**Kick-off: braked stepper motor, NEMA 34**

Small machine builders buy our motors from the catalogue for lifting axes in dosing, labelling and laboratory machines. When power fails, those axes drop. We need a two-phase hybrid stepper motor with a holding brake that stops this. Most customers will still buy the motor unbraked, so both versions should share it. Plan for 5,000 braked units a year.

**Performance**
- 7 N m holding torque at 6 A a phase, 200 steps a turn, speeds to 3,000 rpm.
- Shaft load: 220 N across the shaft, 20 mm from the mounting face, and 60 N along it either way.
- Brake: holds at least 3 N m without power. It must release hot, from 24 V DC less a tenth, and draw no more than 0.6 A. Axes move at most half the time.

**Fit**
- NEMA 34 face: pilot 73.025 mm across and 1.5 mm high, four 5.6 mm holes on a 69.6 mm square.
- Shaft 14 h7, 30 mm long, for a 5 x 5 x 25 key.
- At most 165 mm behind the mounting face. Apart from loose cable, nothing more than 65 mm from the shaft axis.
- At most 4.2 kg, since many sit on moving carriages.
- A fixed cable, 7.4 mm thick, with four phase cores and earth.

**Environment and safety**
- Drives are fed with up to 250 V AC. Insulation to class F.
- IP43 for the motor and its cable entry.

**Cost**
Works cost below $120, tooling spread over three years.

**Means**
We have winding, assembly and test, and a general machine shop with presses and moulding machines. Regular suppliers cover castings, forgings, extrusions, sheet metal, gears, springs, powder parts, rubber, circuit boards, heat treatment and plating.

## Design

**What the axis asks of the shaft**

Two loads size the structure: 7 N m of torque, and 220 N across the shaft 20 mm in front of the face. A third case is the power cut, when the brake alone holds the load. For 250 V AC I set 2.5 mm of creepage and 1.5 mm of air between live copper and earthed metal.

**Where the brake goes**

A brake between flange and motor would move the front bearing back by about 38 mm. The lever from load to bearing would grow from 27.5 to 65.5 mm, and the unbraked motor would need another front end. A separate brake with its own bearing and coupling is too long. The motor takes 96.5 mm and leaves 68.5, while 38 mm of brake, a 25 mm coupling and an 8 mm bearing need 71.

So the brake sits on a second shaft end, on an adapter plate behind a complete motor. It ends at 134.5 mm, and a cap over the shaft end brings the total to 146.

**Seven newton metres from a 54 mm rotor**

Fifty rotor teeth and two phases give 360 / 50 / 4 = 1.8 degrees a step. The rotor has four toothed cores of 13 mm, in two sets, each with a magnet between its cores. The torque asks for a mean shear of 7 / (2π x 0.027² x 0.052) = 29 kPa at the rotor's surface.

One set with 26 mm cores would be simpler. But its single magnet would feed twice the tooth face, so the field in each tooth would be about half as strong.

The shaft is stainless 303, because a magnetic shaft would short the magnets. A 3 mm aluminium spacer parts the two sets. Both magnets point the same way, so one pulse magnetises them in the closed motor.

All 104 rotor sheets come from one die. The teeth stand a quarter pitch from a locating tab, so a core that is turned over stands half a pitch from its partner. The 129 stator sheets, 0.5 mm thick, also share one die. These two choices serve the cost target, as does using the same insulator at both ends.

Each of eight poles carries 24 turns of 1.0 mm wire. Four coils in series have 4 x 0.09 = 0.36 ohm, or 13 W a phase at 6 A.

**Keeping a 0.1 mm air gap**

Each bell has a turned spigot that enters the honed stator bore with 0.03 mm of play on diameter. The lathe cuts spigot and bearing seat from the same side. Four M4 x 85 tie screws pull bells and stack together and engage 8.8 mm of thread.

The bells are die-cast A380. Sawn blocks for both, 85.5 mm square and 38 mm long in all, would weigh 0.75 kg, more than twice the finished bells, so milling loses on cost. Iron bells would add about 0.5 kg and use up the mass allowance. Casting asks for draft, near-even walls and 0.4 mm of stock on most turned faces.

Two 6202 bearings stand 74 mm apart. The side load puts 220 x 27.5 / 74 = 82 N on the rear one and 302 N on the front one, against a dynamic rating near 7.8 kN. A wave washer preloads them with 107 N, or 75 N at the worst stack length, so 60 N along a level shaft does not unseat them; upright, the rotor adds about 10 N.

The keyed 14 mm section is the shaft's weakest at the output. It sees 220 x 17.5 / 204 = 19 MPa in bending and 7000 / 474 = 15 MPa in torsion. With notch factors of 2.1 and 3.0 that makes √(40² + 3 x 45²) = 88 MPa, against a fatigue limit near 240 MPa for 303.

**A brake that fails closed**

A permanent-magnet brake is compact, but its winding must cancel the magnet, and too much voltage closes it again. Springs suit a supply that varies.

Six springs press the armature on a friction disc with 284 N in all. With two faces at a mean radius of 20.2 mm, the torque is 0.35 x 284 x 2 x 0.0202 = 4.0 N m. If friction is only 0.30, it is 3.4 N m.

The disc floats on a splined hub, which a key drives and a circlip holds. Six brass spacers between end plate and magnet body set the 0.12 mm air gap and take the armature's torque. The magnet body is turned from free-cutting steel, because it is the magnetic path. The end plate and armature are stamped, then ground, since their faces set the gap.

The winding has 1,180 turns and 52 ohm, and takes 24 / 52 = 0.46 A. Its bobbin is PPS for the heat.

**Live copper beside an earthed casting**

Film liners in the slots stand 2.5 mm out of the stack into moulded PPS insulators. A ring-shaped board on the rear insulator joins the coils, one phase on each side. Its innermost track edge lies at a radius of 30.6 mm and the earthed ring of the rear bell at 27.9, which leaves 2.7 mm.

**Getting the cable out low**

The body leaves 65 - 42.5 = 22.5 mm for the cable entry. A terminal box with an M16 gland, 22 mm over its corners, needs about 25 with its walls. A moulded PBT hood stands only 11 mm high and leads the cable out along the motor. A rib in the hood bites the jacket by 0.5 mm and presses it on a rubber gasket, and a rubber bush closes the front.

The phase cores pass a lined window to the board. The earth core ends on a screwed tag in the rear bell and has the most slack, so it goes taut last. The brake's two leads leave through a bush in the magnet body.

**Bought parts**

Bearings, magnets, wave washer, screws, key, circlip, wire, slot film, earth tag and lead bush are catalogue or supplier items.

**Order of assembly and service**

1. Line, insulate and wind the stator; solder the cable to the loose board, then the board to the coils.
2. Fit the rear bell, the unmagnetised rotor and the front bell; tighten the ties and magnetise.
3. Fit gasket, bush and hood, then adapter, hub and circlip.
4. Build the brake aside and slide it on with 24 V applied, so that the disc is free to find the spline. Fit three screws and the cap.

In service, three screws free the whole brake, cap included. The motor stays closed.

**Check against the brief**

- Holding torque: estimated at 7 to 8 N m; to be tested.
- 200 steps a turn: met, 360 / 1.8 = 200.
- 3,000 rpm: to be tested. Torque falls long before that speed. Inductance may be high; 22 turns would cut it by 16% and cost torque.
- Shaft loads: met across it, with 88 MPa at the keyway and 302 N on the front bearing; 60 N along it stays open until the washer's tolerance is known to leave more than 70 N.
- Brake torque: 3.4 N m calculated at the lower friction; to be tested. It is below the motor's 7 N m, so a hanging load must be sized to the brake. As the brake may also have to stop a moving axis, the catalogue limits that load to half the promised 3 N m, 3 / 2 = 1.5 N m at the shaft. Buyers have still to be asked if that is enough, and the heat of such stops worked out. Spline, spacer and key play let the closed brake rock about 0.9 degrees.
- Hot release at 21.6 V: to be tested. I estimate 380 to 420 N of pull against 284 N of springs at a 0.15 mm gap. At 0.23 mm poor steel may not release, so the wear limit must come down to 0.20 mm.
- Brake current: met, 0.51 A of 0.6 A at 24 V plus a tenth.
- Half duty: heating to be tested.
- Mounting face and shaft: met, pilot 73.025 x 1.5 mm, holes 5.6 on 69.6 mm, shaft 14 h7 x 30 mm with its keyway.
- Length: met, 146 mm of 165.
- Distance from the axis: met, 58 mm of 65 at the flange corners.
- Mass: met, 3.7 kg of 4.2.
- Cable: met, 7.4 mm with five cores.
- Insulation for 250 V and class F: not met at the board, the rest to be tested. With locating play taken up, creepage is just 2.5 mm to the rear bell's ring, 37.9 - 35.4 - 0.2 = 2.3 mm from the solder pads to the bell's wall under the cable entry, and 5.5 - 2.8 - 0.9 - 0.2 = 1.6 mm from a coil's pad to the earth screw's head, with nothing left for casting scatter. Before release, ring, outer wall, the earth screw's head and the tips of the outlet screws, which end about level with that wall, must all stand further from the board's copper, so that 2.5 mm is left at the worst of play and casting. How far the ring can be thinned, and the tracks and the coils' leads moved toward the axis, has still to be worked out. The model does not have this change yet: it still shows all of them at the present, too small distances. Common FR4 is rated for 130 °C, so the board also needs a class F laminate.
- IP43: to be tested. The gasket crosses the joint between stack and bell, which is its weak place. The shaft has no seal, and the brake is open at its rim. If spray gets in, that joint needs sealant and the bearings rubber seals.
- Shared motor: partly met. The brake and adapter bolt on behind, and all of the motor but its shaft is shared. The unbraked motor's shaft ends 90 mm behind the mounting face, and a rubber plug shuts the 18 mm opening in the rear bell. Neither is in the model yet, and whoever set the brief must say if a second shaft is allowed.
- Works cost: not costed. Parts, labour and tooling over 15,000 units must be summed against $120. The shared sheet dies, common insulator and cast bells serve it.

The magnet body has thin places: 0.75 mm of steel between spacer seats and coil groove, and 0.9 mm beside the spring bores. Whether the first stands the spacers' press fit is still to be worked out.

design.py (build123d, millimetres) builds the pieces and their assembly, and ends with product, the parts list, where each made piece names the folder of its shop programs. Its other words: bodies: what moves as one, the first standing still; joins: how the copies of a body hold; joints: a tree, each at 0 in the pose drawn; after: joints that move first; flexible: thin and springy; stops: copies that meet at the end of a range; springs: their two ends; cables: drawn only; order: each copy with the way it comes from, and how far; show: about six seconds of the product at work; stands: false if it is held, hung or bolted down; mounted: what a wall, door or bench holds; in_place: wound, tied or threaded where it sits; yearly: how many are made in a year; spec: the ratings, loads, sizes and flows of such a product; drives: what moves each axis; tools: tool points with their payload. Part 1 of 2:

FILE: design.py
"""Two-phase hybrid stepper motor, NEMA 34, 7 N m, with a spring-applied holding brake.

Pieces are built with z along the shaft, from the mounting face toward the brake, and y up.
"""
import math

from build123d import *


# ---- Mounting face: NEMA 34
FLANGE, FLANGE_T, FLANGE_R = 85.5, 8, 6
MOUNT_PITCH, MOUNT_HOLE = 69.6, 5.6
PILOT_D, PILOT_H = 73.025, 1.5
RECESS_IN, RECESS_OUT, RECESS_DEEP, RECESS_RIB = 18, 28, 0.5, 5
FACE_PCD, FACE_HOLE = 34.2, 2.5  # the same circle carries the four M4 in the rear face
FACE_HOLE_DEEP = 2.5  # blind, 1 short of the bearing seat
OPENING_D, NOTCH_W, NOTCH_R = 16, 4.6, 10.5

# ---- Outline of stack and bells: a square with its corners cut back for the mounting bolts
BODY, ARM, ARM_R, CUTBACK_R = 85, 56, 4.5, 5
FRONT_L, REAR_L = 13, 19
TIE_X, TIE_Y, TIE_L = 38.25, 23.5, 85
TIE_HEAD_D, TIE_SINK_D, TIE_SINK = 8, 9.8, 1.3  # countersunk heads, below a spot face that runs out at the flange's edge
CLEAR = {3: 3.4, 4: 4.5}  # clearance holes by screw size
CSK_HEAD = {3: 6.72, 4: 8.96}  # ISO 10642

# ---- Die castings
DRAFT_OUT, DRAFT_IN, DRAFT_CORE = 1.3, 2.4, 3
STOCK, PARTING_STOCK = 0.4, 0.8  # left for the lathe; the gate lies in the thicker one
FLOOR_T, WALL_T, RIB_T, RIB_R, CAST_R = 3, 3.2, 2.4, 0.8, 1
BOSS_R, RING_IN, RING_OUT = 20.2, 25.1, 27.5  # bearing boss and centring ring
SPIGOT_H, SPIGOT_PLAY = 1.5, 0.03  # enters the stator bore
RELIEF_R = 14  # clears the bearing's inner ring
FRONT_ROOM, CORING_D, CORING_DEEP, CORING_AT = 38.4, 5.2, 9, (22.7, 37.5)
TIE_THREAD = 10
PAD_W, PAD_Y = 28, 38.4  # thicker wall under the outlet
WINDOW_W, WINDOW_L, WINDOW_R, WINDOW_Z = 13, 8, 2.5, 11.5
EARTH_AT, EARTH_PAD_T, EARTH_PAD_R = (21, -35.5), 5, 4.5
TAG_T, TAG_EYE_AT, LOCK_WASHER_D, LOCK_WASHER_T = 0.3, 10.5, 5.6, 1  # earth tag and its DIN 7980 washer
TAIL_SPIGOT_D, TAIL_SPIGOT_H, TAIL_OPENING_D, TAIL_THREAD = 22, 1.5, 18, 5.2

# ---- Stator
SHEET, STACK_L = 0.5, 64.5
STACK_STRAY = 0.3  # the die gauges the strip, and adds or drops a sheet to hold each stack's length within this
STATOR_SHEETS = round(STACK_L / SHEET)
STACK_END = FRONT_L + STACK_L
MOTOR_L = STACK_END + REAR_L
ROTOR_D, AIR_GAP = 54, 0.1
BORE_D = ROTOR_D + 2 * AIR_GAP
POLES, POLE_TEETH, ROTOR_TEETH = 8, 6, 50  # 1.8 degrees a step
TOOTH_ANGLE, HALF_POLE = 360 / ROTOR_TEETH, 180 / POLES
GROOVE_W, GROOVE_DEEP = 1.96, 1.3  # leaves teeth 0.42 of their pitch wide
POLE_W, SHOE, YOKE, SLOT_R = 11, 30.4, 36.5, 0.75  # shoe and yoke: from the axis along a pole; the shoe's root is as thick as the two teeth that it feeds
MOUTH_W, SHOE_TIP = 2.8, 29.5  # passes a 2.4 winding needle; the tips: from the axis along a slot
LOCK_D, LOCK_H, LOCK_GRIP, STATOR_LOCK_AT = 2.5, 0.25, 0.02, (21, 36)  # half-sheared interlocks

# ---- Slot liners, insulators, coils and connection board
# Insulated for 250 V AC: 2.5 of creepage and 1.5 of air from all that is live to stack and bells, and between the phases' pads.
# Not yet met at the connection board: its pads come within 2.3 of the rear bell's wall, and its tracks have no margin to the bell's ring
CREEPAGE = 2.5
LINER_T, LINER_PLAY, MOULD_DRAFT = 0.25, 0.02, 0.5
END_T, RIM_H, RIM_OUT, LIP_IN, OPENING_PLAY = CREEPAGE, 8.4, 37.6, 28.4, 0.1
LINER_L = STACK_L + 2 * END_T
PIN_D, PIN_L, PIN_AT, PIN_PLAY = 1.6, 2.5, 36.6, 0.1  # two pins locate an insulator on the stack
POST_D, POST_AT, PEG_D, PEG_H, PEG_ANGLES = 2.6, 39.1, 1.3, 1.2, (22.5, 157.5, 247.5)
WIRE_D, WIRE_PITCH, COIL_ROWS, COIL_LAYERS = 1, 1.07, 5, 5  # 24 turns laid square fill 37% of the lined slot, and leave the needle a lane of 2.9
COIL_BUILD, COIL_HOLE_W = COIL_LAYERS * WIRE_PITCH, POLE_W + 2 * (LINER_T + 2 * LINER_PLAY)
COIL_AT = (SHOE + YOKE) / 2
LEAD_AT, LEAD_ACROSS, LEAD_PROUD, TERMINAL_ACROSS = 34.5, 9.6, 0.8, 11.9  # along and across a pole
TERMINAL_LEADS = [(3, 1), (5, -1), (2, 1), (4, -1)]  # the coil, and its side, at which phases A and B begin and end
BOARD_T, BOARD_FLAT, BOARD_BORE, BOARD_HOLE, BOARD_NOTCH = 1.6, 37.3, 57, 1.3, 1.6
TRACK_W, TRACK_R, BOARD_PAD_D = 1.8, 31.5, 1.8  # 6 A on 2 oz copper; the phase arcs keep their creepage to the rear bell's ring inside and to the pads outside
BOARD_Z = STACK_END + RIM_H

# ---- Rotor
CORE_SHEETS, MAGNET_D, MAGNET_T, SPACER_D, SPACER_T, RING_BORE = 26, 50, 2, 28, 3, 18.2  # magnets and spacer are centred by the shaft
CORE_L = CORE_SHEETS * SHEET
SET_L = 2 * CORE_L + MAGNET_T
ROTOR_CLEAR = 0.6  # to the front bell; behind the rotor there is room for the wave washer's whole travel
ROTOR_Z = FRONT_L + SPIGOT_H + ROTOR_CLEAR
LIGHT_HOLES, LIGHT_D, LIGHT_AT = 5, 6, 16.5  # the rotor's interlocks lie between these holes
TAB_W, TAB_H, TAB_PLAY, TAB_CLEAR = 3, 1.1, 0.02, 0.25  # a tab in each sheet's bore runs in a keyway along the rotor seat
TOOTH_SHIFT = TOOTH_ANGLE / 4  # of the teeth from the tab: a core that is turned over stands half a pitch from its partner
BEARING_BORE, BEARING_D, BEARING_W = 15, 35, 11  # 6202
JOURNAL_D, BEARING_SEAT_D = BEARING_BORE + 0.005, BEARING_D + 0.01  # k5, pressed, which leaves 0.011 of the C3 clearance; H7, sliding
WAVE_OD, WAVE_ID, WAVE_T, WAVE_ROOM, WAVE_FREE = 34.6, 28.2, 0.5, 1.1, 2.1  # 107 N when pressed down to its room; 75 to 140 N as the stack strays
WAVE_TRAVEL = WAVE_ROOM - WAVE_T
WAVE_PRESS = 0.2  # how far it is drawn into the floor of the seat, on which it presses
FRONT_BEARING_Z = FRONT_L - BEARING_W
REAR_BEARING_Z = STACK_END - SPIGOT_H
REAR_SEAT_FLOOR = BEARING_W + WAVE_ROOM - SPIGOT_H

# ---- Shaft: 14 h7 with a keyway for a DIN 6885 key 5 x 5 x 25
SHAFT_D, SHAFT_OUT, SHAFT_CHAMFER = 14, 30, 0.5
KEYWAY_W, KEYWAY_DEEP, KEYWAY_L, KEYWAY_ANGLE = 5, 3, 27.5, 60
CENTRE_D, CENTRE_CONE_D, CENTRE_DEEP = 2.5, 5.3, 6  # DIN 332 A
COLLAR_D, SEAT_D, SEAT_GRIP, JOURNAL_LEAD = 20, 18, 0.05, 1.5  # the seat is knurled
TAIL_D, TAIL_END, TAIL_CENTRE_D = 10, 143, 3.35  # second shaft end
KEY_W, KEY_L, KEY_DEEP, HUB_KEYWAY_DEEP = 3, 10, 1.8, 1.4  # DIN 6885 A
CLIP_T, CLIP_GROOVE_D, CLIP_GROOVE_W, CLIP_PLAY = 1, 9.6, 1.1, 0.1  # DIN 471

# ---- Cable outlet
CABLE_D, CABLE_Y, CORE_D = 7.4, 47.2, 1.6
OUTLET_W, OUTLET_L, OUTLET_TOP_W, OUTLET_TOP_L, OUTLET_R = 26, 17.6, 16.2, 10.5, 1
OUTLET_SKIRT, OUTLET_H, OUTLET_WALL, OUTLET_DRAFT = 3.9, 8.9, 1.5, 1.5
OUTLET_Y, OUTLET_Z = 44.6, 77
PANEL_RIM, PANEL_DEEP = 1.2, 0.6  # sunk panels in the front face, one each side of the bush
OUTLET_SCREW_X, OUTLET_SCREW_AT, OUTLET_POCKET_W = 10, 9.3, 6.2
OUTLET_SCREW_Z = OUTLET_Z + OUTLET_SCREW_AT
FOOT_D, FOOT_H, FOOT_SEAT_D = 5.4, 2.4, 5.6  # two feet carry the screws' force past the gasket
GASKET_T, GASKET_SQUEEZE, GASKET_SIDE, GASKET_FRONT, GASKET_BACK = 2.8, 0.3, 2.2, 3, 1.5
GASKET_Y = OUTLET_Y + GASKET_SQUEEZE - GASKET_T
ARCH_W, ARCH_T, ARCH_RISE, BUSH_FOOT = 12.8, 2.5, 1, 4.9
SLEEVE_W, SLEEVE_L, SLEEVE_SQUEEZE, EAR_W, EAR_PLAY = 9.6, 4.6, 0.2, 14, 0.1  # the bush's collar is shut in between front wall and clamp
CLAMP_T, CLAMP_BITE, JACKET_IN = 1.8, 0.5, 7.5  # a rib in the hood bites the jacket, and presses it on a bed in the gasket
CLAMP_AT = SLEEVE_L + EAR_PLAY
LINING_T, LINING_L = 1, 4.2  # the gasket lines the window
LABEL_L, LABEL_H, LABEL_T, LABEL_Z = 33, 23, 0.1, 46.3

# ---- Brake
ADAPTER_W, ADAPTER_RIM_T, ADAPTER_T, ADAPTER_BOSS_D, ADAPTER_PILOT_H = 65, 4, 6, 62, 1.2
ADAPTER_SINK_D = 9.2  # the heads lie just under the brake's seat
PLATE_D, PLATE_BORE, PLATE_T, PLATE_PLAY, FIT_PLAY = 59, 30, 2.8, 0.2, 0.05
DISC_D, DISC_T, LINING_IN_D, DISC_WEB_T, DISC_STOCK = 44, 4.3, 37, 3.5, 0.2
BRAKE_D, BRAKE_BODY_L = 57, 21
BRAKE_BORE, ARMATURE_T, BRAKE_GAP = 12, 3.8, 0.12  # spacers are chosen to suit disc and armature, for a gap of 0.10 to 0.15; worn out at 0.23
PLATE_Z = MOTOR_L + ADAPTER_T
DISC_Z = PLATE_Z + PLATE_T
ARMATURE_Z = DISC_Z + DISC_T
BRAKE_BODY_Z = ARMATURE_Z + ARMATURE_T + BRAKE_GAP
BRAKE_END = BRAKE_BODY_Z + BRAKE_BODY_L
COIL_IN_D, COIL_OUT_D, COIL_DEEP = 27, 43, 16
BOLT_PCD, PLATE_SCREW_ANGLE, MOUNT_SCREW_ANGLE, BODY_THREAD = 49.5, 90, 30, 10.5
BOLT_R = BOLT_PCD / 2
HEAD_SINK_D, HEAD_SINK = 5.8, 2.5
PILLAR_D, PILLAR_BORE, PILLAR_SEAT, PILLAR_GRIP, PILLAR_PLAY = 5, 3.2, 3, 0.02, 0.12  # one spacer round each of the six screws, pressed into the body
PILLAR_L = BRAKE_BODY_Z + PILLAR_SEAT - DISC_Z
SPRINGS, SPRING_AT, SPRING_D, SPRING_WIRE, SPRING_COILS = 6, 25, 5, 0.9, 6.5  # 47 N each
SPRING_BORE_D, SPRING_BORE_DEEP, SPRING_FREE = 5.2, 11, 14.3  # on the free springs, armature and disc already lie between the spacers
SPRING_L = SPRING_BORE_DEEP + BRAKE_GAP
SPLINES, SPLINE_ROOT_D, SPLINE_TIP_D, SPLINE_ROOT_W, SPLINE_TIP_W, SPLINE_R = 16, 24, 28, 3, 2.2, 0.3
SPLINE_PLAY, SPLINE_LEAD, PUNCH_LAND = 0.04, 0.45, 0.15  # with the play at spacers and key, the closed brake lets the shaft rock 0.9 degrees
HUB_L, HUB_SPLINE_L, HUB_NECK_D, HUB_PLAY, HUB_RECESS_D, HUB_RECESS = 13.2, 4, 16.5, 0.02, 18, 1.3  # the circlip lies in the recess
HUB_END = ARMATURE_Z - WAVE_TRAVEL - STACK_STRAY  # its teeth stand 2.2 clear of the adapter
HUB_Z = HUB_END - HUB_L
CLIP_Z = HUB_END - HUB_RECESS + CLIP_PLAY
KEY_Z = (HUB_Z + CLIP_Z) / 2
BOBBIN_L, BOBBIN_WALL, BOBBIN_TAPER, BOBBIN_PLAY, WINDING_D, POTTING_T = 15.2, 0.8, 0.1, 0.1, 42.2, 0.6
BOBBIN_BORE_R = COIL_IN_D / 2 + BOBBIN_PLAY
BOBBIN_TUBE_R = BOBBIN_BORE_R + BOBBIN_WALL + BOBBIN_TAPER
LEAD_ANGLE, LEAD_HOLE_D, LEAD_HOLE_Z, BRAKE_LEAD_D, LEAD_PITCH = -15, 4.5, 5.5, 1.3, 1.7
CHANNEL_W, CHANNEL_R, CHANNEL_DEEP = 5, 25.5, 9  # open to the pole face: it takes the leads, their splices and the bobbin's fork
FORK_W, FORK_R, FORK_SLIT = 4.4, 24, 1.2
OVERALL_L, CAP_FLANGE_D, CAP_WALL, CAP_SEAT_D, CAP_PLUG_L, CAP_GRIP = 146, 20, 1.5, 15, 4, 0.3  # a soft plug
CAP_BEAD, CAP_GROOVE_D, CAP_GROOVE_W, CAP_GROOVE_AT = 0.45, 16.1, 2, 1.5  # its bead snaps into the brake's bore

ON_BASE = (Align.CENTER, Align.CENTER, Align.MIN)
HANGING = (Align.CENTER, Align.CENTER, Align.MAX)


def slope(degrees):
    return math.tan(math.radians(degrees))


def polar(radius, degrees):
    return radius * math.cos(math.radians(degrees)), radius * math.sin(math.radians(degrees))


def turned(x, y, degrees):
    return polar(math.hypot(x, y), degrees + math.degrees(math.atan2(y, x)))


def circle_of(radius, count, first=0):
    return [polar(radius, first + 360 / count * k) for k in range(count)]


def corners(x, y):
    return [(x, y), (-x, y), (-x, -y), (x, -y)]


def at_height(points, z):
    return [(x, y, z) for x, y in points]


TIES = corners(TIE_X, TIE_Y)
MOUNTS = corners(MOUNT_PITCH / 2, MOUNT_PITCH / 2)
FACE_HOLES = circle_of(FACE_PCD / 2, 4, 45)
PLATE_SCREWS = circle_of(BOLT_R, 3, PLATE_SCREW_ANGLE)
MOUNT_SCREWS = circle_of(BOLT_R, 3, MOUNT_SCREW_ANGLE)
PILLARS = PLATE_SCREWS + MOUNT_SCREWS
SPRING_SEATS = circle_of(SPRING_AT, SPRINGS)
STATOR_LOCKS = corners(*STATOR_LOCK_AT)
ROTOR_LOCKS = circle_of(LIGHT_AT, LIGHT_HOLES, 180 / LIGHT_HOLES)
STATOR_GROOVES = [2 * HALF_POLE * p + TOOTH_ANGLE * (k - POLE_TEETH / 2) for p in range(POLES) for k in range(1, POLE_TEETH)]
ROTOR_GROOVES = [TOOTH_SHIFT + TOOTH_ANGLE * k for k in range(ROTOR_TEETH)]
PINS = circle_of(PIN_AT, 2)
COIL_LEADS = [turned(LEAD_AT, side * LEAD_ACROSS, 2 * HALF_POLE * p) for p in range(POLES) for side in (-1, 1)]
TERMINALS = [turned(LEAD_AT, side * TERMINAL_ACROSS, 2 * HALF_POLE * (coil - 1)) for coil, side in TERMINAL_LEADS]


# ---------------------------------------------------------------- shared sketches

def half_section(points):
    """A section (radius, z) to be revolved about z; a third number rounds that corner."""
    with BuildSketch(Plane.XZ) as section:
        Polygon(*[point[:2] for point in points], align=None)
        for radius, z, *rounding in points:
            if rounding:
                fillet(section.vertices().sort_by_distance((radius, z, 0))[0], *rounding)
    return section.sketch


def drafted(sketch, amount, angle):
    """The sketch, which lies across z, drawn out along z with sides that lean in by angle."""
    solids = []
    for face in sketch.faces():
        prism = Solid.extrude(face, (0, 0, amount))
        sides = [f for f in prism.faces() if f.bounding_box().size.Z > abs(amount) / 2]
        solids.append(prism.draft(sides, Plane((0, 0, face.center().Z), z_dir=(0, 0, amount)), angle))
    return solids


def cross_outline(z, inset=0):
    """The outline of stack and bells, moved in by inset."""
    with BuildSketch(Plane.XY.offset(z)) as outline:
        Rectangle(BODY - 2 * inset, ARM - 2 * inset)
        Rectangle(ARM - 2 * inset, BODY - 2 * inset)
        fillet([v for v in outline.vertices() if abs(abs(v.X) - abs(v.Y)) > 1], max(ARM_R - inset, 2))
        fillet([v for v in outline.vertices() if abs(abs(v.X) - abs(v.Y)) < 0.01], CUTBACK_R + inset)
    return outline.sketch


def octagon(z, flat, radius=0):
    """Its flats face the eight poles."""
    with BuildSketch(Plane.XY.offset(z)) as shape:
        RegularPolygon(flat, POLES, major_radius=False, rotation=HALF_POLE)
        if radius:
            fillet(shape.vertices(), radius)
    return shape.sketch


def slot_corners(inset=0):
    """One winding slot, about the x axis: the corners on its +y side, from the shoe's tip out to the yoke."""
    at_pole = [turned(along, -POLE_W / 2 - inset, HALF_POLE) for along in (SHOE + inset, YOKE - inset)]
    return [(SHOE_TIP + inset, MOUTH_W / 2), *at_pole, ((YOKE - inset) / math.cos(math.radians(HALF_POLE)), 0)]


def winding_slots(inset=0, radius=0):
    """All eight, with their mouths."""
    side = [(BORE_D / 2 - 1, MOUTH_W / 2), *slot_corners(inset)]
    with BuildSketch() as slot:
        Polygon(*[(x, -y) for x, y in side[:-1]], *side[::-1], align=None)
        if radius:
            fillet([v for v in slot.vertices() if abs(v.Y) > MOUTH_W or abs(v.Y) < 0.01], radius)
    with BuildSketch() as slots:
        with PolarLocations(0, POLES, HALF_POLE):
            add(slot.sketch)
    return slots.sketch


def liner_path():
    """The outside of a slot liner, from the tip of one shoe round to the tip of the next."""
    side = slot_corners(LINER_PLAY)
    return [(x, -y) for x, y in side[:-1]] + side[::-1]


def spline_corners(play):
    """The straight-sided spline of brake hub and disc, grown by play."""
    root, tip = SPLINE_ROOT_D / 2 + play, SPLINE_TIP_D / 2 + play
    at_root, at_tip = (math.degrees(math.asin((w / 2 + play) / r)) for w, r in ((SPLINE_ROOT_W, root), (SPLINE_TIP_W, tip)))
    tooth = [(root, -at_root), (tip, -at_tip), (tip, at_tip), (root, at_root)]
    return [polar(r, 360 / SPLINES * k + a) for k in range(SPLINES) for r, a in tooth]


def spline_outline(z, play=0):
    with BuildSketch(Plane.XY.offset(z)) as outline:
        Polygon(*spline_corners(play), align=None)
        fillet(outline.vertices(), SPLINE_R)
    return outline.sketch


def channel_outline(z):
    """The way of the brake's leads, from the coil groove out to their hole."""
    with BuildSketch(Plane.XY.offset(z)) as channel:
        with PolarLocations(CHANNEL_R - CHANNEL_W, 1, LEAD_ANGLE):
            SlotCenterToCenter(CHANNEL_W, CHANNEL_W)
    return channel.sketch


def arch(z, width, foot, rise=0):
    """An upturned U about the cable."""
    with BuildSketch(Plane.XY.offset(z)) as shape:
        with Locations((0, rise)):
            Circle(width / 2)
            Rectangle(width, foot + rise, align=(Align.CENTER, Align.MAX))
        with Locations((0, -foot)):
            Rectangle(2 * width, width, align=(Align.CENTER, Align.MAX), mode=Mode.SUBTRACT)
    return shape.sketch


def pad_outline(z, width, front, back, radius):
    with BuildSketch(Plane.XY.offset(z)) as shape:
        with Locations((0, (front + back) / 2)):
            RectangleRounded(width, abs(back - front), radius)
    return shape.sketch


# ---------------------------------------------------------------- end bells

def bearing_hub(face, floor, boss_top, way):
    """Bearing boss, centring ring and four ribs, standing on a bell's floor; way points from the floor to the stack."""
    top = face + way * (SPIGOT_H + STOCK)
    lean = slope(DRAFT_CORE if abs(top - floor) < 15 else DRAFT_IN)
    ring, boss, skirt = abs(top - floor) * lean, abs(boss_top - floor) * lean, RING_OUT + 2 * CAST_R
    with BuildPart() as hub:
        revolve(half_section([(0, floor - way), (skirt, floor - way), (skirt, floor), (RING_OUT + ring - 0.1, floor, CAST_R), (RING_OUT - 0.1, top), (RING_IN, top),
                              (RING_IN - ring, floor, CAST_R), (BOSS_R + boss, floor, CAST_R), (BOSS_R, boss_top), (0, boss_top)]))
        with BuildSketch(Plane.XY.offset(floor - way)) as ribs:
            with PolarLocations((BOSS_R + RING_IN) / 2, 4, 45):
                Rectangle(RING_IN - BOSS_R + 3, RIB_T + 1)
        add(drafted(ribs.sketch, way * (abs(face - floor) - 1), DRAFT_CORE))
        fillet([e for e in hub.edges(Select.NEW) if way * (e.center().Z - floor) > -0.01], RIB_R)
    return hub.part


def bearing_core(mouth, seat_floor, relief, way):
    """The cored bearing seat, with stock, and the relief behind the inner ring."""
    lean, wide = slope(DRAFT_CORE), BEARING_D / 2 - 0.25
    shoulder = seat_floor + way * STOCK
    return half_section([(0, mouth), (wide, mouth), (wide - abs(mouth - shoulder) * lean, shoulder, 0.6), (RELIEF_R, shoulder), (RELIEF_R - 0.8, relief, CAST_R), (0, relief)])


def turned_face(face, boss_top, seat_floor, way):
    """What the lathe takes from a bell's open side: joint face, spigot and bearing seat, each with its lead-in."""
    spigot, seat, top, far = BORE_D / 2 - SPIGOT_PLAY / 2, BEARING_SEAT_D / 2, face + way * SPIGOT_H, face + way * 5
    return half_section([(0, far), (0, seat_floor), (seat, seat_floor), (seat, boss_top - way * 0.5), (seat + 0.5, boss_top), (BOSS_R + 1, boss_top),
                         (BOSS_R + 1, top + way * 0.1), (RING_IN - 1, top + way * 0.1), (RING_IN - 1, top), (spigot - 0.4, top), (spigot, top - way * 0.4), (spigot, face), (FLANGE, face), (FLANGE, far)])


def front_bell_casting():
    parting, pilot_top = -PARTING_STOCK, -PILOT_H - STOCK
    relief = FRONT_BEARING_Z - 0.8
    with BuildPart() as bell:
        with BuildSketch(Plane.XY.offset(parting)) as flange:
            RectangleRounded(FLANGE, FLANGE, FLANGE_R)
        add(drafted(flange.sketch, FLANGE_T - parting, DRAFT_OUT))
        add(drafted(cross_outline(parting, (BODY - FLANGE) / 2), FRONT_L + STOCK - parting, DRAFT_OUT))
        revolve(half_section([(0, parting), (0, pilot_top), (PILOT_D / 2 + STOCK, pilot_top), (PILOT_D / 2 + STOCK + 0.1, parting)]))
        # Room for the coil ends
        add(drafted(octagon(FRONT_L + STOCK, FRONT_ROOM, 3), FLOOR_T - FRONT_L - STOCK, DRAFT_IN), mode=Mode.SUBTRACT)
        fillet(bell.edges().filter_by_position(Axis.Z, FLOOR_T - 0.01, FLOOR_T + 0.01), CAST_R)
        with BuildSketch(Plane.XY.offset(FRONT_L + STOCK)) as coring:
            with Locations(*corners(*CORING_AT)):
                Circle(CORING_D / 2)
        add(drafted(coring.sketch, -CORING_DEEP, DRAFT_CORE), mode=Mode.SUBTRACT)
        fillet(bell.edges().filter_by_position(Axis.Z, FRONT_L + STOCK - CORING_DEEP - 0.01, FRONT_L + STOCK - CORING_DEEP + 0.01), CAST_R)
        add(bearing_hub(FRONT_L, FLOOR_T, FRONT_L + STOCK, 1))
        revolve(bearing_core(FRONT_L + STOCK, FRONT_BEARING_Z, relief, 1), mode=Mode.SUBTRACT)
        # Shaft opening; a tool reaches the bearing's inner ring through its four notches
        with BuildSketch(Plane.XY.offset(relief)) as opening:
            Circle(OPENING_D / 2 + 0.2)
            with PolarLocations(0, 2, 0, 180):
                RectangleRounded(2 * NOTCH_R + 0.4, NOTCH_W + 0.4, 0.7)
        add(drafted(opening.sketch, pilot_top - relief, 4), mode=Mode.SUBTRACT)
        # Four shallow sectors in the pilot
        with BuildSketch(Plane.XY.offset(pilot_top)) as sectors:
            Circle(RECESS_OUT + 0.2)
            Circle(RECESS_IN - 0.2, mode=Mode.SUBTRACT)
            with PolarLocations(0, 2, 45, 180):
                Rectangle(PILOT_D, RECESS_RIB - 0.4, mode=Mode.SUBTRACT)
            fillet(sectors.vertices(), 1.2)
        add(drafted(sectors.sketch, STOCK + RECESS_DEEP, 20), mode=Mode.SUBTRACT)
        # Cored leads of the mounting and tie holes
        for points, hole, z in ((MOUNTS, MOUNT_HOLE, FLANGE_T), (TIES, CLEAR[4], FRONT_L + STOCK)):
            with Locations(*at_height(points, parting)):
                Cone(hole / 2 - 0.25 - (z - parting) * slope(DRAFT_CORE - 0.3), hole / 2 - 0.25, z - parting, align=ON_BASE, mode=Mode.SUBTRACT)
    return bell.part


def make_front_bell():
    pilot = PILOT_D / 2
    with BuildPart() as bell:
        add(front_bell_casting())
        # Mounting face and pilot: NEMA 34
        revolve(half_section([(0, -PILOT_H), (pilot - 0.3, -PILOT_H), (pilot, 0.3 - PILOT_H), (pilot, 0), (FLANGE, 0), (FLANGE, -5), (0, -5)]), mode=Mode.SUBTRACT)
        revolve(turned_face(FRONT_L, FRONT_L, FRONT_BEARING_Z, 1), mode=Mode.SUBTRACT)
        with Locations(*MOUNTS):
            Cylinder(MOUNT_HOLE / 2, FLANGE_T, align=ON_BASE, mode=Mode.SUBTRACT)
        with Locations(*TIES):
            Cylinder(CLEAR[4] / 2, FRONT_L, align=ON_BASE, mode=Mode.SUBTRACT)
            Cylinder(TIE_SINK_D / 2, TIE_SINK, align=ON_BASE, mode=Mode.SUBTRACT)
        with Locations(*at_height(TIES, TIE_SINK)):
            Cone(TIE_HEAD_D / 2, 0, TIE_HEAD_D / 2, align=ON_BASE, mode=Mode.SUBTRACT)
        with Locations(*at_height(FACE_HOLES, -PILOT_H)):
            Cylinder(FACE_HOLE / 2, FACE_HOLE_DEEP, align=ON_BASE, mode=Mode.SUBTRACT)
    return bell.part


def rear_bell_room(z):
    """The mouth of the rear bell's hollow: it follows the outline, and passes inside the tie threads.."""
    wide, arm = BODY / 2 - WALL_T, ARM / 2 - WALL_T
    slant = ARM + 2 * CUTBACK_R - (CUTBACK_R + WALL_T) * math.sqrt(2)  # x + y along the slanted walls
    quarter = [(wide, slant - wide), (arm, slant - arm), (arm, wide)]
    side = [(x, -y) for x, y in quarter[::-1]] + quarter + [(PAD_W / 2 + 2, wide), (PAD_W / 2, PAD_Y)]
    with BuildSketch(Plane.XY.offset(z)) as room:
        Polygon(*side, *[(-x, y) for x, y in side[::-1]], align=None)
        fillet([v for v in room.vertices() if abs(abs(v.Y) - slant + arm) < 0.01], CUTBACK_R + WALL_T)
        fillet([v for v in room.vertices() if any(math.dist((abs(v.X), v.Y), p) < 0.01 for p in side)], 2.2)
    return room.sketch


def rear_bell_casting():
    """z = 0 is the face that lies on the stack."""
    parting, back, floor = -PARTING_STOCK, REAR_L + STOCK, REAR_L - FLOOR_T
    relief, spigot_top = floor, back + TAIL_SPIGOT_H
    with BuildPart() as bell:
        add(drafted(cross_outline(parting), back - parting, DRAFT_OUT - 0.2))
        revolve(half_section([(0, back), (TAIL_SPIGOT_D / 2 + STOCK + 0.1, back), (TAIL_SPIGOT_D / 2 + STOCK, spigot_top), (0, spigot_top)]))
        add(drafted(rear_bell_room(parting), floor - parting, DRAFT_IN), mode=Mode.SUBTRACT)
        fillet(bell.edges().filter_by_position(Axis.Z, floor - 0.01, floor + 0.01), CAST_R)
        with Locations((*EARTH_AT, floor)):
            with Locations(Rot(180, 0, 0)):
                Cone(EARTH_PAD_R + 0.3, EARTH_PAD_R, EARTH_PAD_T - FLOOR_T, align=ON_BASE)
        add(bearing_hub(0, floor, -SPIGOT_H - STOCK, -1))
        revolve(bearing_core(-SPIGOT_H - STOCK, REAR_SEAT_FLOOR, relief, -1), mode=Mode.SUBTRACT)
        with Locations((0, 0, relief)):
            Cone(TAIL_OPENING_D / 2 + 0.35, TAIL_OPENING_D / 2, spigot_top - relief, align=ON_BASE, mode=Mode.SUBTRACT)
        with Locations(*at_height(TIES, parting)):
            Cone(1.55, 1.1, 9, align=ON_BASE, mode=Mode.SUBTRACT)  # cored leads of the tie threads
    return bell.part


def make_rear_bell():
    spigot, top = TAIL_SPIGOT_D / 2 - FIT_PLAY / 2, REAR_L + TAIL_SPIGOT_H
    outlet_screws = [(side * OUTLET_SCREW_X, OUTLET_SCREW_Z - STACK_END) for side in (-1, 1)]
    with BuildPart() as bell:
        add(rear_bell_casting())
        revolve(turned_face(0, -SPIGOT_H, REAR_SEAT_FLOOR, -1), mode=Mode.SUBTRACT)
        # Rear face with the adapter's spigot and four M4
        revolve(half_section([(0, top), (spigot - 0.3, top), (spigot, top - 0.3), (spigot, REAR_L), (FLANGE, REAR_L), (FLANGE, top + 5), (0, top + 5)]), mode=Mode.SUBTRACT)
        with Locations(*at_height(FACE_HOLES, REAR_L)):
            Cylinder(4 / 2, TAIL_THREAD, align=HANGING, mode=Mode.SUBTRACT)
            Cylinder(3.3 / 2, TAIL_THREAD + 1.2, align=HANGING, mode=Mode.SUBTRACT)
        with Locations(*TIES):
            Cylinder(4 / 2, TIE_THREAD, align=ON_BASE, mode=Mode.SUBTRACT)
            Cylinder(3.3 / 2, TIE_THREAD + 2, align=ON_BASE, mode=Mode.SUBTRACT)
        with Locations((*EARTH_AT, REAR_L)):
            Cylinder(3 / 2, EARTH_PAD_T, align=HANGING, mode=Mode.SUBTRACT)
        # Window for the cable's cores, and the outlet's two M3
        with BuildSketch(Plane.XZ.offset(-BODY / 2)):
            with Locations((0, WINDOW_Z)):
                RectangleRounded(WINDOW_W, WINDOW_L, WINDOW_R)
            with Locations(*outlet_screws):
                Circle(3 / 2)
        extrude(amount=BODY / 2 - PAD_Y + 1, mode=Mode.SUBTRACT)
        # Spot faces for the outlet's feet
        with BuildSketch(Plane.XZ.offset(FOOT_H - OUTLET_Y)):
            with Locations(*outlet_screws):
                Circle(FOOT_SEAT_D / 2)
        extrude(amount=-FOOT_H, mode=Mode.SUBTRACT)
    return bell.part


# ---------------------------------------------------------------- stator

def make_stator_lamination():
    with BuildPart() as sheet:
        with BuildSketch():
            add(cross_outline(0))
            Circle(BORE_D / 2, mode=Mode.SUBTRACT)
            add(winding_slots(radius=SLOT_R), mode=Mode.SUBTRACT)
            with Locations(*[Rot(0, 0, angle) * Pos(BORE_D / 2, 0) for angle in STATOR_GROOVES]):
                SlotOverall(2 * GROOVE_DEEP, GROOVE_W, mode=Mode.SUBTRACT)
            with Locations(*TIES):
                Circle(CLEAR[4] / 2, mode=Mode.SUBTRACT)
            with Locations(*PINS):
                Circle((PIN_D + PIN_PLAY) / 2, mode=Mode.SUBTRACT)
        extrude(amount=SHEET)
        with Locations(*STATOR_LOCKS):
            Cylinder(LOCK_D / 2, LOCK_H, align=ON_BASE, mode=Mode.SUBTRACT)
        with Locations(*at_height(STATOR_LOCKS, SHEET)):
            Cylinder((LOCK_D + LOCK_GRIP) / 2, LOCK_H, align=ON_BASE)
    return sheet.part


def make_slot_liner():
    """One piece of film through the whole stack, which stands out at both ends.."""
    with BuildPart() as liner:
        with BuildSketch():
            with BuildLine():
                FilletPolyline(*liner_path(), radius=SLOT_R)
                offset(amount=LINER_T, side=Side.LEFT)
            make_face()
        extrude(amount=LINER_L)
    return liner.part


def make_insulator():
    """z = 0 lies on the stack's end. Lips and rim keep the coil ends."""
    with BuildSketch() as plan:
        add(octagon(0, RIM_OUT))
        Circle(LIP_IN, mode=Mode.SUBTRACT)
        add(winding_slots(-OPENING_PLAY), mode=Mode.SUBTRACT)
    with BuildSketch(Plane.XY.offset(END_T)) as walls:
        add(plan.sketch)
        with PolarLocations(COIL_AT, POLES):
            Rectangle(YOKE - SHOE + 2 * OPENING_PLAY, POLE_W, mode=Mode.SUBTRACT)
    with BuildPart() as insulator:
        extrude(plan.sketch, amount=END_T)
        add(drafted(walls.sketch, RIM_H - END_T, MOULD_DRAFT))
        with Locations(*at_height(circle_of(POST_AT, POLES, HALF_POLE), END_T)):
            Cone(POST_D / 2, POST_D / 2 - 0.1, RIM_H - END_T, align=ON_BASE)
        with Locations(*[(*polar(POST_AT, angle), RIM_H) for angle in PEG_ANGLES]):
            Cone(PEG_D / 2, PEG_D / 2 - 0.1, PEG_H, align=ON_BASE)
        with Locations(*PINS):
            Cone(PIN_D / 2 - 0.2, PIN_D / 2, PIN_L, align=HANGING)
    return insulator.part


def make_coil():
    """24 turns round one pole, whose axis is x, in five layers, the last a turn short."""
    # Each coil of a phase is wound against the last, and the wound stator is dipped in class F varnish; all are drawn alike and bare
    with BuildPart() as row:
        with BuildSketch(Plane.YZ):
            RectangleRounded(COIL_HOLE_W + 2 * COIL_BUILD, LINER_L + 2 * COIL_BUILD, COIL_BUILD + 0.25)
        extrude(amount=WIRE_PITCH / 2, both=True)
        chamfer(row.edges().filter_by(Axis.X, reverse=True), 0.3)
    with BuildPart() as coil:
        with GridLocations(WIRE_PITCH, 0, COIL_ROWS, 1):
            add(row.part)
        with BuildSketch(Plane.YZ):
            RectangleRounded(COIL_HOLE_W, LINER_L, 0.25)
        extrude(amount=COIL_ROWS * WIRE_PITCH, both=True, mode=Mode.SUBTRACT)
        chamfer([edge for face in coil.faces().filter_by(Axis.X) for wire in face.inner_wires() for edge in wire.edges()], 0.3)
        with Locations(*[(LEAD_AT - COIL_AT, side * LEAD_ACROSS, LINER_L / 2) for side in (-1, 1)]):
            Cylinder(WIRE_D / 2, RIM_H - END_T + BOARD_T + LEAD_PROUD, align=ON_BASE)
    return coil.part


def board_outline():
    with BuildSketch() as outline:
        add(octagon(0, BOARD_FLAT))
        Circle(BOARD_BORE / 2, mode=Mode.SUBTRACT)
        with Locations(*[Rot(0, 0, angle) * Pos(POST_AT + BOARD_NOTCH / 2, 0) for angle in PEG_ANGLES]):
            SlotOverall(2 * BOARD_NOTCH, BOARD_NOTCH, mode=Mode.SUBTRACT)
    return outline.sketch


def make_connection_board():
    """Puts the four coils of each phase in series. The cable's holes lie over the lanes between the coils.."""
    with BuildPart() as board:
        extrude(board_outline(), amount=BOARD_T)
        with Locations(*COIL_LEADS, *TERMINALS):
            Cylinder(BOARD_HOLE / 2, BOARD_T, align=ON_BASE, mode=Mode.SUBTRACT)
    return board.part


# ---------------------------------------------------------------- rotor

def shaft_profile():
    """The shaft's outline (radius, z), from the output end to the second end."""
    c, out, journal, tail = SHAFT_CHAMFER, SHAFT_D / 2, JOURNAL_D / 2, TAIL_D / 2
    collar, seat = COLLAR_D / 2, (SEAT_D + SEAT_GRIP) / 2
    front, rear = FRONT_BEARING_Z - JOURNAL_LEAD, REAR_BEARING_Z + BEARING_W + JOURNAL_LEAD
    return [(out - c, -SHAFT_OUT), (out, c - SHAFT_OUT), (out, front), (journal, front + 1), (journal, FRONT_L), (collar, FRONT_L),
            (collar, ROTOR_Z), (seat, ROTOR_Z), (seat, REAR_BEARING_Z - 0.6), (seat - 0.3, REAR_BEARING_Z), (journal, REAR_BEARING_Z),
            (journal, rear - 1), (out, rear), (out, HUB_Z), (tail, HUB_Z), (tail, TAIL_END - c), (tail - c, TAIL_END)]


def make_shaft():
    with BuildPart() as shaft:
        revolve(half_section([(0, -SHAFT_OUT), *shaft_profile(), (0, TAIL_END)]))
        # Centre holes
        cone = slope(60) / 2
        revolve(half_section([(0, -SHAFT_OUT), (CENTRE_CONE_D / 2, -SHAFT_OUT), (CENTRE_D / 2, (CENTRE_CONE_D - CENTRE_D) * cone - SHAFT_OUT),
                              (CENTRE_D / 2, CENTRE_DEEP - SHAFT_OUT), (0, CENTRE_DEEP + CENTRE_D / 2 * slope(31) - SHAFT_OUT)]), mode=Mode.SUBTRACT)
        revolve(half_section([(0, TAIL_END), (TAIL_CENTRE_D / 2, TAIL_END), (0, TAIL_END - TAIL_CENTRE_D * cone)]), mode=Mode.SUBTRACT)
        # Output keyway, open at the end; its key is supplied loose
        with BuildSketch(Plane.YZ.offset(SHAFT_D / 2 - KEYWAY_DEEP)):
            with Locations((0, -SHAFT_OUT)):
                SlotOverall(2 * KEYWAY_L, KEYWAY_W, rotation=90)
        extrude(amount=KEYWAY_DEEP, mode=Mode.SUBTRACT)
        # Keyway that clocks the rotor cores
        with Locations((SEAT_D / 2 - TAB_H - TAB_CLEAR, 0, FRONT_L)):
            Box(COLLAR_D / 2, TAB_W, REAR_BEARING_Z - FRONT_L, align=(Align.MIN, Align.CENTER, Align.MIN), mode=Mode.SUBTRACT)
        # Keyway and circlip groove for the brake hub
        with BuildSketch(Plane.YZ.offset(TAIL_D / 2 - KEY_DEEP)):
            with Locations((0, KEY_Z)):
                SlotOverall(KEY_L, KEY_W, rotation=90)
        extrude(amount=KEY_DEEP, mode=Mode.SUBTRACT)
        revolve(half_section([(CLIP_GROOVE_D / 2, CLIP_Z), (TAIL_D, CLIP_Z), (TAIL_D, CLIP_Z + CLIP_GROOVE_W), (CLIP_GROOVE_D / 2, CLIP_Z + CLIP_GROOVE_W)]), mode=Mode.SUBTRACT)
    return shaft.part


def make_rotor_lamination():
    with BuildPart() as sheet:
        with BuildSketch():
            Circle(ROTOR_D / 2)
            with PolarLocations(ROTOR_D / 2, ROTOR_TEETH, TOOTH_SHIFT):
                SlotOverall(2 * GROOVE_DEEP, GROOVE_W, mode=Mode.SUBTRACT)
            with PolarLocations(LIGHT_AT, LIGHT_HOLES):
                Circle(LIGHT_D / 2, mode=Mode.SUBTRACT)
            Circle(SEAT_D / 2, mode=Mode.SUBTRACT)
            with Locations((SEAT_D / 2, 0)):
                Rectangle(2 * TAB_H, TAB_W - TAB_PLAY)
        extrude(amount=SHEET)
        with Locations(*ROTOR_LOCKS):
            Cylinder(LOCK_D / 2, LOCK_H, align=ON_BASE, mode=Mode.SUBTRACT)
        with Locations(*at_height(ROTOR_LOCKS, SHEET)):
            Cylinder((LOCK_D + LOCK_GRIP) / 2, LOCK_H, align=ON_BASE)
    return sheet.part


def ring(outside, bore, height, edge=0):
    with BuildPart() as plain:
        with BuildSketch():
            Circle(outside / 2)
            Circle(bore / 2, mode=Mode.SUBTRACT)
        extrude(amount=height)
        if edge:
            chamfer(plain.edges().filter_by(GeomType.CIRCLE), edge)
    return plain.part


def make_magnet():
    return ring(MAGNET_D, RING_BORE, MAGNET_T, 0.2)


def make_rotor_spacer():
    return ring(SPACER_D, RING_BORE, SPACER_T)


def make_bearing_inner_ring():
    return ring(21.4, BEARING_BORE, BEARING_W, 0.3)


def make_bearing_outer_ring():
    """With its balls and both shields."""
    r, w = BEARING_D / 2, BEARING_W
    with BuildPart() as outer:
        revolve(half_section([(10.95, 0.3), (14.3, 0.3), (14.3, 0), (r - 0.3, 0), (r, 0.3), (r, w - 0.3), (r - 0.3, w), (14.3, w), (14.3, w - 0.3), (10.95, w - 0.3)]))
    return outer.part


def make_wave_washer():
    def crest_line(radius):
        wave = (WAVE_ROOM + WAVE_PRESS - WAVE_T) / 2
        return Edge.make_spline([(*polar(radius, a), wave + wave * math.cos(math.radians(3 * a))) for a in range(0, 360, 10)], periodic=True)
    with BuildPart() as washer:
        extrude(Face.make_surface_from_curves(crest_line(WAVE_ID / 2), crest_line(WAVE_OD / 2)), amount=WAVE_T, dir=(0, 0, 1))
    return washer.part


# ---------------------------------------------------------------- cable outlet

def outlet_hood(inset):
    """The hood's body, moved in by inset. z is up from the gasket, y runs back from the front face."""
    lean, shoulder = slope(OUTLET_DRAFT), 0.42 * inset
    skirt, top = OUTLET_SKIRT - shoulder, OUTLET_H - inset
    with BuildPart() as hood:
        loft([pad_outline(0, OUTLET_W - 2 * inset, inset, OUTLET_L - inset, OUTLET_R),
              pad_outline(skirt, OUTLET_W - 2 * (inset + skirt * lean), inset + skirt * lean, OUTLET_L - inset - skirt * lean, OUTLET_R),
              pad_outline(top, OUTLET_TOP_W - 2 * shoulder, inset + top * lean, OUTLET_TOP_L - shoulder, OUTLET_R)], ruled=True)
    return hood.part


def screw_pockets(z, width):
    with BuildSketch(Plane.XY.offset(z)) as pockets:
        with Locations(*[(side * (OUTLET_SCREW_X + 5), OUTLET_SCREW_AT) for side in (-1, 1)]):
            SlotCenterToCenter(10, width)
    return pockets.sketch


def cable_notch(radius, front, mouth):
    """An upturned U about the cable, which widens to mouth at the hood's rim."""
    cable = CABLE_Y - OUTLET_Y
    with BuildSketch(Plane.XZ.offset(-front)) as notch:
        with BuildLine():
            Polyline((-radius, cable), (-radius - 0.05, 1), (-mouth, 0), (mouth, 0), (radius + 0.05, 1), (radius, cable))
            ThreePointArc((radius, cable), (0, cable + radius), (-radius, cable))
        make_face()
    return notch.sketch


def outlet_room():
    """The hollow of the hood, with the clamp's rib and the notch that takes the bush.."""
    with BuildPart() as room:
        add(outlet_hood(OUTLET_WALL))
        add(drafted(screw_pockets(OUTLET_H, OUTLET_POCKET_W + 2 * OUTLET_WALL + 0.2), -OUTLET_H, OUTLET_DRAFT), mode=Mode.SUBTRACT)
        add(drafted(pad_outline(OUTLET_H, OUTLET_W, CLAMP_AT, CLAMP_AT + CLAMP_T, 0.5), -OUTLET_H, MOULD_DRAFT), mode=Mode.SUBTRACT)
        extrude(cable_notch(CABLE_D / 2 - CLAMP_BITE, CLAMP_AT, CABLE_D / 2 + 0.2), amount=-CLAMP_T)
        extrude(cable_notch(SLEEVE_W / 2 - SLEEVE_SQUEEZE, 0, SLEEVE_W / 2), amount=-2 * OUTLET_WALL)
    return room.part


def outlet_panels():
    """Open toward the gasket, so that the mould's core forms them."""
    inner, outer, top = ARCH_W / 2 + 0.2, OUTLET_W / 2 - PANEL_RIM, OUTLET_H - PANEL_RIM
    with BuildPart() as panels:
        with BuildSketch(Plane.XZ.rotated((MOULD_DRAFT, 0, 0)).offset(-PANEL_DEEP)):
            Polygon((inner, -1), (outer, -1), (outer - 0.15, OUTLET_SKIRT - 0.5), (OUTLET_TOP_W / 2 - 0.6, top), (inner + 0.2, top), align=None)
            mirror(about=Plane.YZ)
        extrude(amount=2 * PANEL_DEEP)
    return panels.part


def make_cable_outlet():
    with BuildPart() as outlet:
        add(outlet_hood(0))
        fillet(outlet.edges().group_by(Axis.Z)[-1], 0.5)
        add(drafted(screw_pockets(OUTLET_H, OUTLET_POCKET_W + 0.3), OUTLET_WALL - OUTLET_H, OUTLET_DRAFT), mode=Mode.SUBTRACT)
        add(outlet_room(), mode=Mode.SUBTRACT)
        add(outlet_panels(), mode=Mode.SUBTRACT)
        with Locations(*[(side * OUTLET_SCREW_X, OUTLET_SCREW_AT, -FOOT_H) for side in (-1, 1)]):
            Cylinder(FOOT_D / 2, FOOT_H, align=ON_BASE)
            Cylinder(CLEAR[3] / 2, FOOT_H + OUTLET_WALL, align=ON_BASE, mode=Mode.SUBTRACT)
    return outlet.part

def make_outlet_gasket():
    """Lies as the outlet does; its bevelled lip shows all round, and the bush fills the gap in front."""
    window = STACK_END + WINDOW_Z - OUTLET_Z
    with BuildPart() as gasket:
        foot = (OUTLET_W + 2 * GASKET_SIDE, -GASKET_FRONT, OUTLET_L + GASKET_BACK, 2 * OUTLET_R)
        loft([pad_outline(0, *foot), pad_outline(0.6, *foot), pad_outline(GASKET_T, OUTLET_W + 0.8, -1.2, OUTLET_L + 0.3, OUTLET_R)], ruled=True)
        with BuildSketch():
            Rectangle(ARCH_W, GASKET_FRONT, align=(Align.CENTER, Align.MAX))
            Rectangle(SLEEVE_W, SLEEVE_L, align=(Align.CENTER, Align.MIN))
            with Locations(*[(side * OUTLET_SCREW_X, OUTLET_SCREW_AT) for side in (-1, 1)]):
                Circle(FOOT_D / 2)
        extrude(amount=GASKET_T, mode=Mode.SUBTRACT)
        # Bed for the jacket, and the lining of the window
        with BuildSketch(Plane.XZ):
            with Locations((0, CABLE_Y + CLAMP_BITE - GASKET_Y)):
                Circle(CABLE_D / 2)
        extrude(amount=-window, mode=Mode.SUBTRACT)
        extrude(pad_outline(0, WINDOW_W, window - WINDOW_L / 2, window + WINDOW_L / 2, WINDOW_R), amount=-LINING_L)
        extrude(pad_outline(-LINING_L, WINDOW_W - 2 * LINING_T, window - WINDOW_L / 2 + LINING_T, window + WINDOW_L / 2 - LINING_T, WINDOW_R - LINING_T),
                amount=LINING_L + GASKET_T, mode=Mode.SUBTRACT)
    return gasket.part


def make_cable_bush():
    """z runs along the cable; z = 0 is the outlet's front face."""
    with BuildPart() as bush:
        extrude(arch(0, ARCH_W, BUSH_FOOT, ARCH_RISE), amount=-ARCH_T)
        fillet([e for e in bush.edges().group_by(Axis.Z)[0] if e.center().Y > 0.1 - BUSH_FOOT], 1)
        with Locations((0, 0, -ARCH_T)):
            Cone(CABLE_D / 2 + 0.5, CABLE_D / 2 + 1.1, 1, align=HANGING)
        extrude(arch(0, SLEEVE_W, BUSH_FOOT), amount=SLEEVE_L)
        # Collar, from the gasket up to the hood's roof
        with BuildSketch(Plane.XY.offset(SLEEVE_L)) as collar:
            with Locations((0, OUTLET_Y - CABLE_Y)):
                Rectangle(EAR_W, OUTLET_H - OUTLET_WALL + EAR_PLAY, align=(Align.CENTER, Align.MIN))
            fillet(collar.vertices().group_by(Axis.Y)[-1], 1.5)
        extrude(amount=OUTLET_WALL + 2 * EAR_PLAY - SLEEVE_L)
        Cylinder(CABLE_D / 2, 3 * SLEEVE_L, mode=Mode.SUBTRACT)
    return bush.part


def make_label():
    with BuildPart() as label:
        with BuildSketch(Plane.YZ):
            RectangleRounded(LABEL_H, LABEL_L, 0.5)
        extrude(amount=-LABEL_T)
    return label.part


# ---------------------------------------------------------------- brake

def adapter_outline():
    with BuildSketch() as outline:
        add(cross_outline(0, 0.4))
        Rectangle(ADAPTER_W, FLANGE, mode=Mode.INTERSECT)
    return outline.sketch


def make_adapter_plate():
    pilot, top, bore, boss = (PLATE_D + PLATE_PLAY) / 2, ADAPTER_T + ADAPTER_PILOT_H, TAIL_SPIGOT_D / 2, ADAPTER_BOSS_D / 2
    with BuildPart() as plate:
        extrude(adapter_outline(), amount=ADAPTER_RIM_T)
        # Sunk seat that centres the brake by its end plate
        revolve(half_section([(0, 0), (boss, 0), (boss, top), (pilot + 0.4, top), (pilot, top - 0.4), (pilot, ADAPTER_T), (0, ADAPTER_T)]))
        revolve(half_section([(0, 0), (bore + 0.3, 0), (bore, 0.3), (bore, top), (0, top)]), mode=Mode.SUBTRACT)
        with Locations(*at_height(FACE_HOLES, ADAPTER_T)):
            Cylinder(CLEAR[4] / 2, ADAPTER_T, align=HANGING, mode=Mode.SUBTRACT)
            Cone(0, ADAPTER_SINK_D / 2, ADAPTER_SINK_D / 2, align=HANGING, mode=Mode.SUBTRACT)
        with Locations(*MOUNT_SCREWS):
            Cylinder(3 / 2, ADAPTER_T, align=ON_BASE, mode=Mode.SUBTRACT)
    return plate.part


def tooth_ends():
    """The hub's teeth are chamfered all round at the end that the disc meets."""
    with BuildPart() as ends:
        loft([spline_outline(HUB_L - SPLINE_LEAD, -PUNCH_LAND), spline_outline(HUB_L, -PUNCH_LAND - SPLINE_LEAD)], ruled=True)
    return ends.part


def make_brake_hub():
    """The neck points to the motor.."""
    with BuildPart() as hub:
        Cylinder(HUB_NECK_D / 2, HUB_L - HUB_SPLINE_L, align=ON_BASE)
        extrude(spline_outline(HUB_L - HUB_SPLINE_L), amount=HUB_SPLINE_L - SPLINE_LEAD)
        add(tooth_ends())
        with Locations((0, 0, HUB_L)):
            Cylinder(HUB_RECESS_D / 2, HUB_RECESS, align=HANGING, mode=Mode.SUBTRACT)
        Cylinder((TAIL_D + HUB_PLAY) / 2, HUB_L, align=ON_BASE, mode=Mode.SUBTRACT)
        Cone(TAIL_D / 2 + 0.3, TAIL_D / 2, 0.3, align=ON_BASE, mode=Mode.SUBTRACT)
        Box(TAIL_D / 2 + HUB_KEYWAY_DEEP, KEY_W + HUB_PLAY, HUB_L, align=(Align.MIN, Align.CENTER, Align.MIN), mode=Mode.SUBTRACT)
    return hub.part


def friction_disc_moulding(play=SPLINE_PLAY):
    """Raised linings at the rim, with stock on both faces, and a thinner web at the spline, whose teeth are chamfered at both ends."""
    rim, lining, step, s = DISC_D / 2, LINING_IN_D / 2, (DISC_T - DISC_WEB_T) / 2, DISC_STOCK
    mouth, lead = SPLINE_PLAY + SPLINE_LEAD, SPLINE_PLAY + SPLINE_LEAD - play
    with BuildPart() as disc:
        revolve(half_section([(0, step), (lining - step, step), (lining + s, -s), (rim - 0.1, -s), (rim, DISC_T / 2), (rim - 0.1, DISC_T + s),
                              (lining + s, DISC_T + s), (lining - step, DISC_T - step), (0, DISC_T - step)]))
        loft([spline_outline(step, mouth), spline_outline(step + lead, play), spline_outline(DISC_T - step - lead, play), spline_outline(DISC_T - step, mouth)],
             ruled=True, mode=Mode.SUBTRACT)
    return disc.part


def make_friction_disc():
    """Faced to its thickness.."""
    with BuildPart() as disc:
        add(friction_disc_moulding())
        Cylinder(DISC_D, DISC_T, align=ON_BASE, mode=Mode.INTERSECT)
    return disc.part


def make_end_plate():
    with BuildPart() as plate:
        with BuildSketch():
            Circle(PLATE_D / 2)
            Circle(PLATE_BORE / 2, mode=Mode.SUBTRACT)
            with Locations(*PILLARS):
                Circle(CLEAR[3] / 2, mode=Mode.SUBTRACT)
        extrude(amount=PLATE_T)
        with Locations(*PLATE_SCREWS):
            Cone(CSK_HEAD[3] / 2 + 0.1, 0, CSK_HEAD[3] / 2 + 0.1, align=ON_BASE, mode=Mode.SUBTRACT)
    return plate.part


def make_armature():
    """Its reamed holes slide on the spacers, which take its torque.."""
    with BuildPart() as armature:
        with BuildSketch():
            Circle(BRAKE_D / 2)
            Circle(BRAKE_BORE / 2, mode=Mode.SUBTRACT)
            with Locations(*PILLARS):
                Circle(PILLAR_D / 2, mode=Mode.SUBTRACT)
        extrude(amount=ARMATURE_T)
    return armature.part


def spacer_profile():
    """The spacer's outline (radius, z), from the end plate to the floor of its seat."""
    guide, foot, step, edge = (PILLAR_D - PILLAR_PLAY) / 2, (PILLAR_D + PILLAR_GRIP) / 2, PILLAR_L - PILLAR_SEAT, 0.25
    return [(guide - edge, 0), (guide, edge), (guide, step), (foot, step + edge), (foot, PILLAR_L - edge), (foot - edge, PILLAR_L)]


def make_brake_spacer():
    """Its length sets the air gap.."""
    with BuildPart() as spacer:
        revolve(half_section([(PILLAR_BORE / 2, 0), *spacer_profile(), (PILLAR_BORE / 2, PILLAR_L)]))
    return spacer.part


def make_brake_spring():
    return ring(SPRING_D, SPRING_D - 2 * SPRING_WIRE, SPRING_L)


LEAD_PLACE = Rot(0, 0, LEAD_ANGLE) * Pos(BRAKE_D / 2, 0, LEAD_HOLE_Z) * Rot(0, 90, 0)  # z points out of the body


def make_magnet_body():
    """z = 0 is the pole face."""
    with BuildPart() as body:
        with BuildSketch():
            Circle(BRAKE_D / 2)
            Circle(BRAKE_BORE / 2, mode=Mode.SUBTRACT)
        extrude(amount=BRAKE_BODY_L)
        with Locations((0, 0, BRAKE_BODY_L)):
            Cylinder(CAP_SEAT_D / 2, CAP_PLUG_L + 0.2, align=HANGING, mode=Mode.SUBTRACT)
        chamfer(body.edges().group_by(Axis.Z)[-1], 0.5)
        # Coil groove, lead channel, cap groove, spring bores, spacer seats, screw holes and lead hole
        add(ring(COIL_OUT_D, COIL_IN_D, COIL_DEEP), mode=Mode.SUBTRACT)
        extrude(channel_outline(0), amount=CHANNEL_DEEP, mode=Mode.SUBTRACT)
        with Locations(*PILLARS):
            Cylinder(PILLAR_D / 2, PILLAR_SEAT, align=ON_BASE, mode=Mode.SUBTRACT)
        with Locations((0, 0, BRAKE_BODY_L - CAP_GROOVE_AT)):
            Cylinder(CAP_GROOVE_D / 2, CAP_GROOVE_W, align=HANGING, mode=Mode.SUBTRACT)
        with Locations(*SPRING_SEATS):
            Cylinder(SPRING_BORE_D / 2, SPRING_BORE_DEEP, align=ON_BASE, mode=Mode.SUBTRACT)
        with Locations(*PLATE_SCREWS):
            Cylinder(3 / 2, BODY_THREAD, align=ON_BASE, mode=Mode.SUBTRACT)
            Cylinder(2.5 / 2, BODY_THREAD + 2, align=ON_BASE, mode=Mode.SUBTRACT)
        with Locations(*at_height(MOUNT_SCREWS, BRAKE_BODY_L)):
            Cylinder(CLEAR[3] / 2, BRAKE_BODY_L, align=HANGING, mode=Mode.SUBTRACT)
            Cylinder(HEAD_SINK_D / 2, HEAD_SINK, align=HANGING, mode=Mode.SUBTRACT)
        with Locations(LEAD_PLACE):
            Cylinder(LEAD_HOLE_D / 2, (BRAKE_D - COIL_OUT_D) / 2 + 1, align=HANGING, mode=Mode.SUBTRACT)
    return body.part


def make_bobbin():
    """The bore widens from the middle, and the flanges thin toward their rims.."""
    bore, tube, rim, w, t, long = BOBBIN_BORE_R, BOBBIN_TUBE_R, COIL_OUT_D / 2 - 2 * BOBBIN_PLAY, BOBBIN_WALL, BOBBIN_TAPER, BOBBIN_L
    with BuildPart() as bobbin:
        revolve(half_section([(bore + t, 0), (rim, 0), (rim, w), (tube, w + t), (tube, long - w - t), (rim, long - w), (rim, long), (bore + t, long), (bore, long / 2)]))
        # A fork on the flange that goes in last clocks the bobbin and anchors both leads; the wire's start comes out through its slit
        with BuildSketch():
            Polygon((rim - 1, -FORK_W / 2), (FORK_R, 0.2 - FORK_W / 2), (FORK_R, FORK_W / 2 - 0.2), (rim - 1, FORK_W / 2), align=None)
        extrude(amount=w)
        with BuildSketch():
            Polygon((tube, 0.1 - FORK_SLIT / 2), (FORK_R, -FORK_SLIT / 2), (FORK_R, FORK_SLIT / 2), (tube, FORK_SLIT / 2 - 0.1), align=None)
        extrude(amount=w + t, mode=Mode.SUBTRACT)
    return bobbin.part


def make_brake_winding():
    """1180 turns, as they lie on the bobbin.."""
    with BuildPart() as winding:
        low, high = BOBBIN_WALL + BOBBIN_TAPER, BOBBIN_L - BOBBIN_WALL - BOBBIN_TAPER
        revolve(half_section([(BOBBIN_TUBE_R, low), (WINDING_D / 2, low), (WINDING_D / 2, high), (BOBBIN_TUBE_R, high)]))
    return winding.part


def make_potting():
    # The resin also fills the gaps round the bobbin, and the channel round leads and splices; only the layer that shuts them is drawn
    with BuildPart() as potting:
        with BuildSketch():
            Circle(COIL_OUT_D / 2)
            add(channel_outline(0))
            Circle(COIL_IN_D / 2, mode=Mode.SUBTRACT)
        extrude(amount=POTTING_T)
    return potting.part


def make_lead_bush():
    """z = 0 lies on the magnet body."""
    with BuildPart() as bush:
        Cylinder(LEAD_HOLE_D / 2 + 0.1, BRAKE_D / 2 - CHANNEL_R, align=HANGING)
        Cone(3.2, 2.4, 2, align=ON_BASE)
        with GridLocations(LEAD_PITCH, 0, 2, 1):
            Cylinder(BRAKE_LEAD_D / 2, 14, mode=Mode.SUBTRACT)
    return bush.part
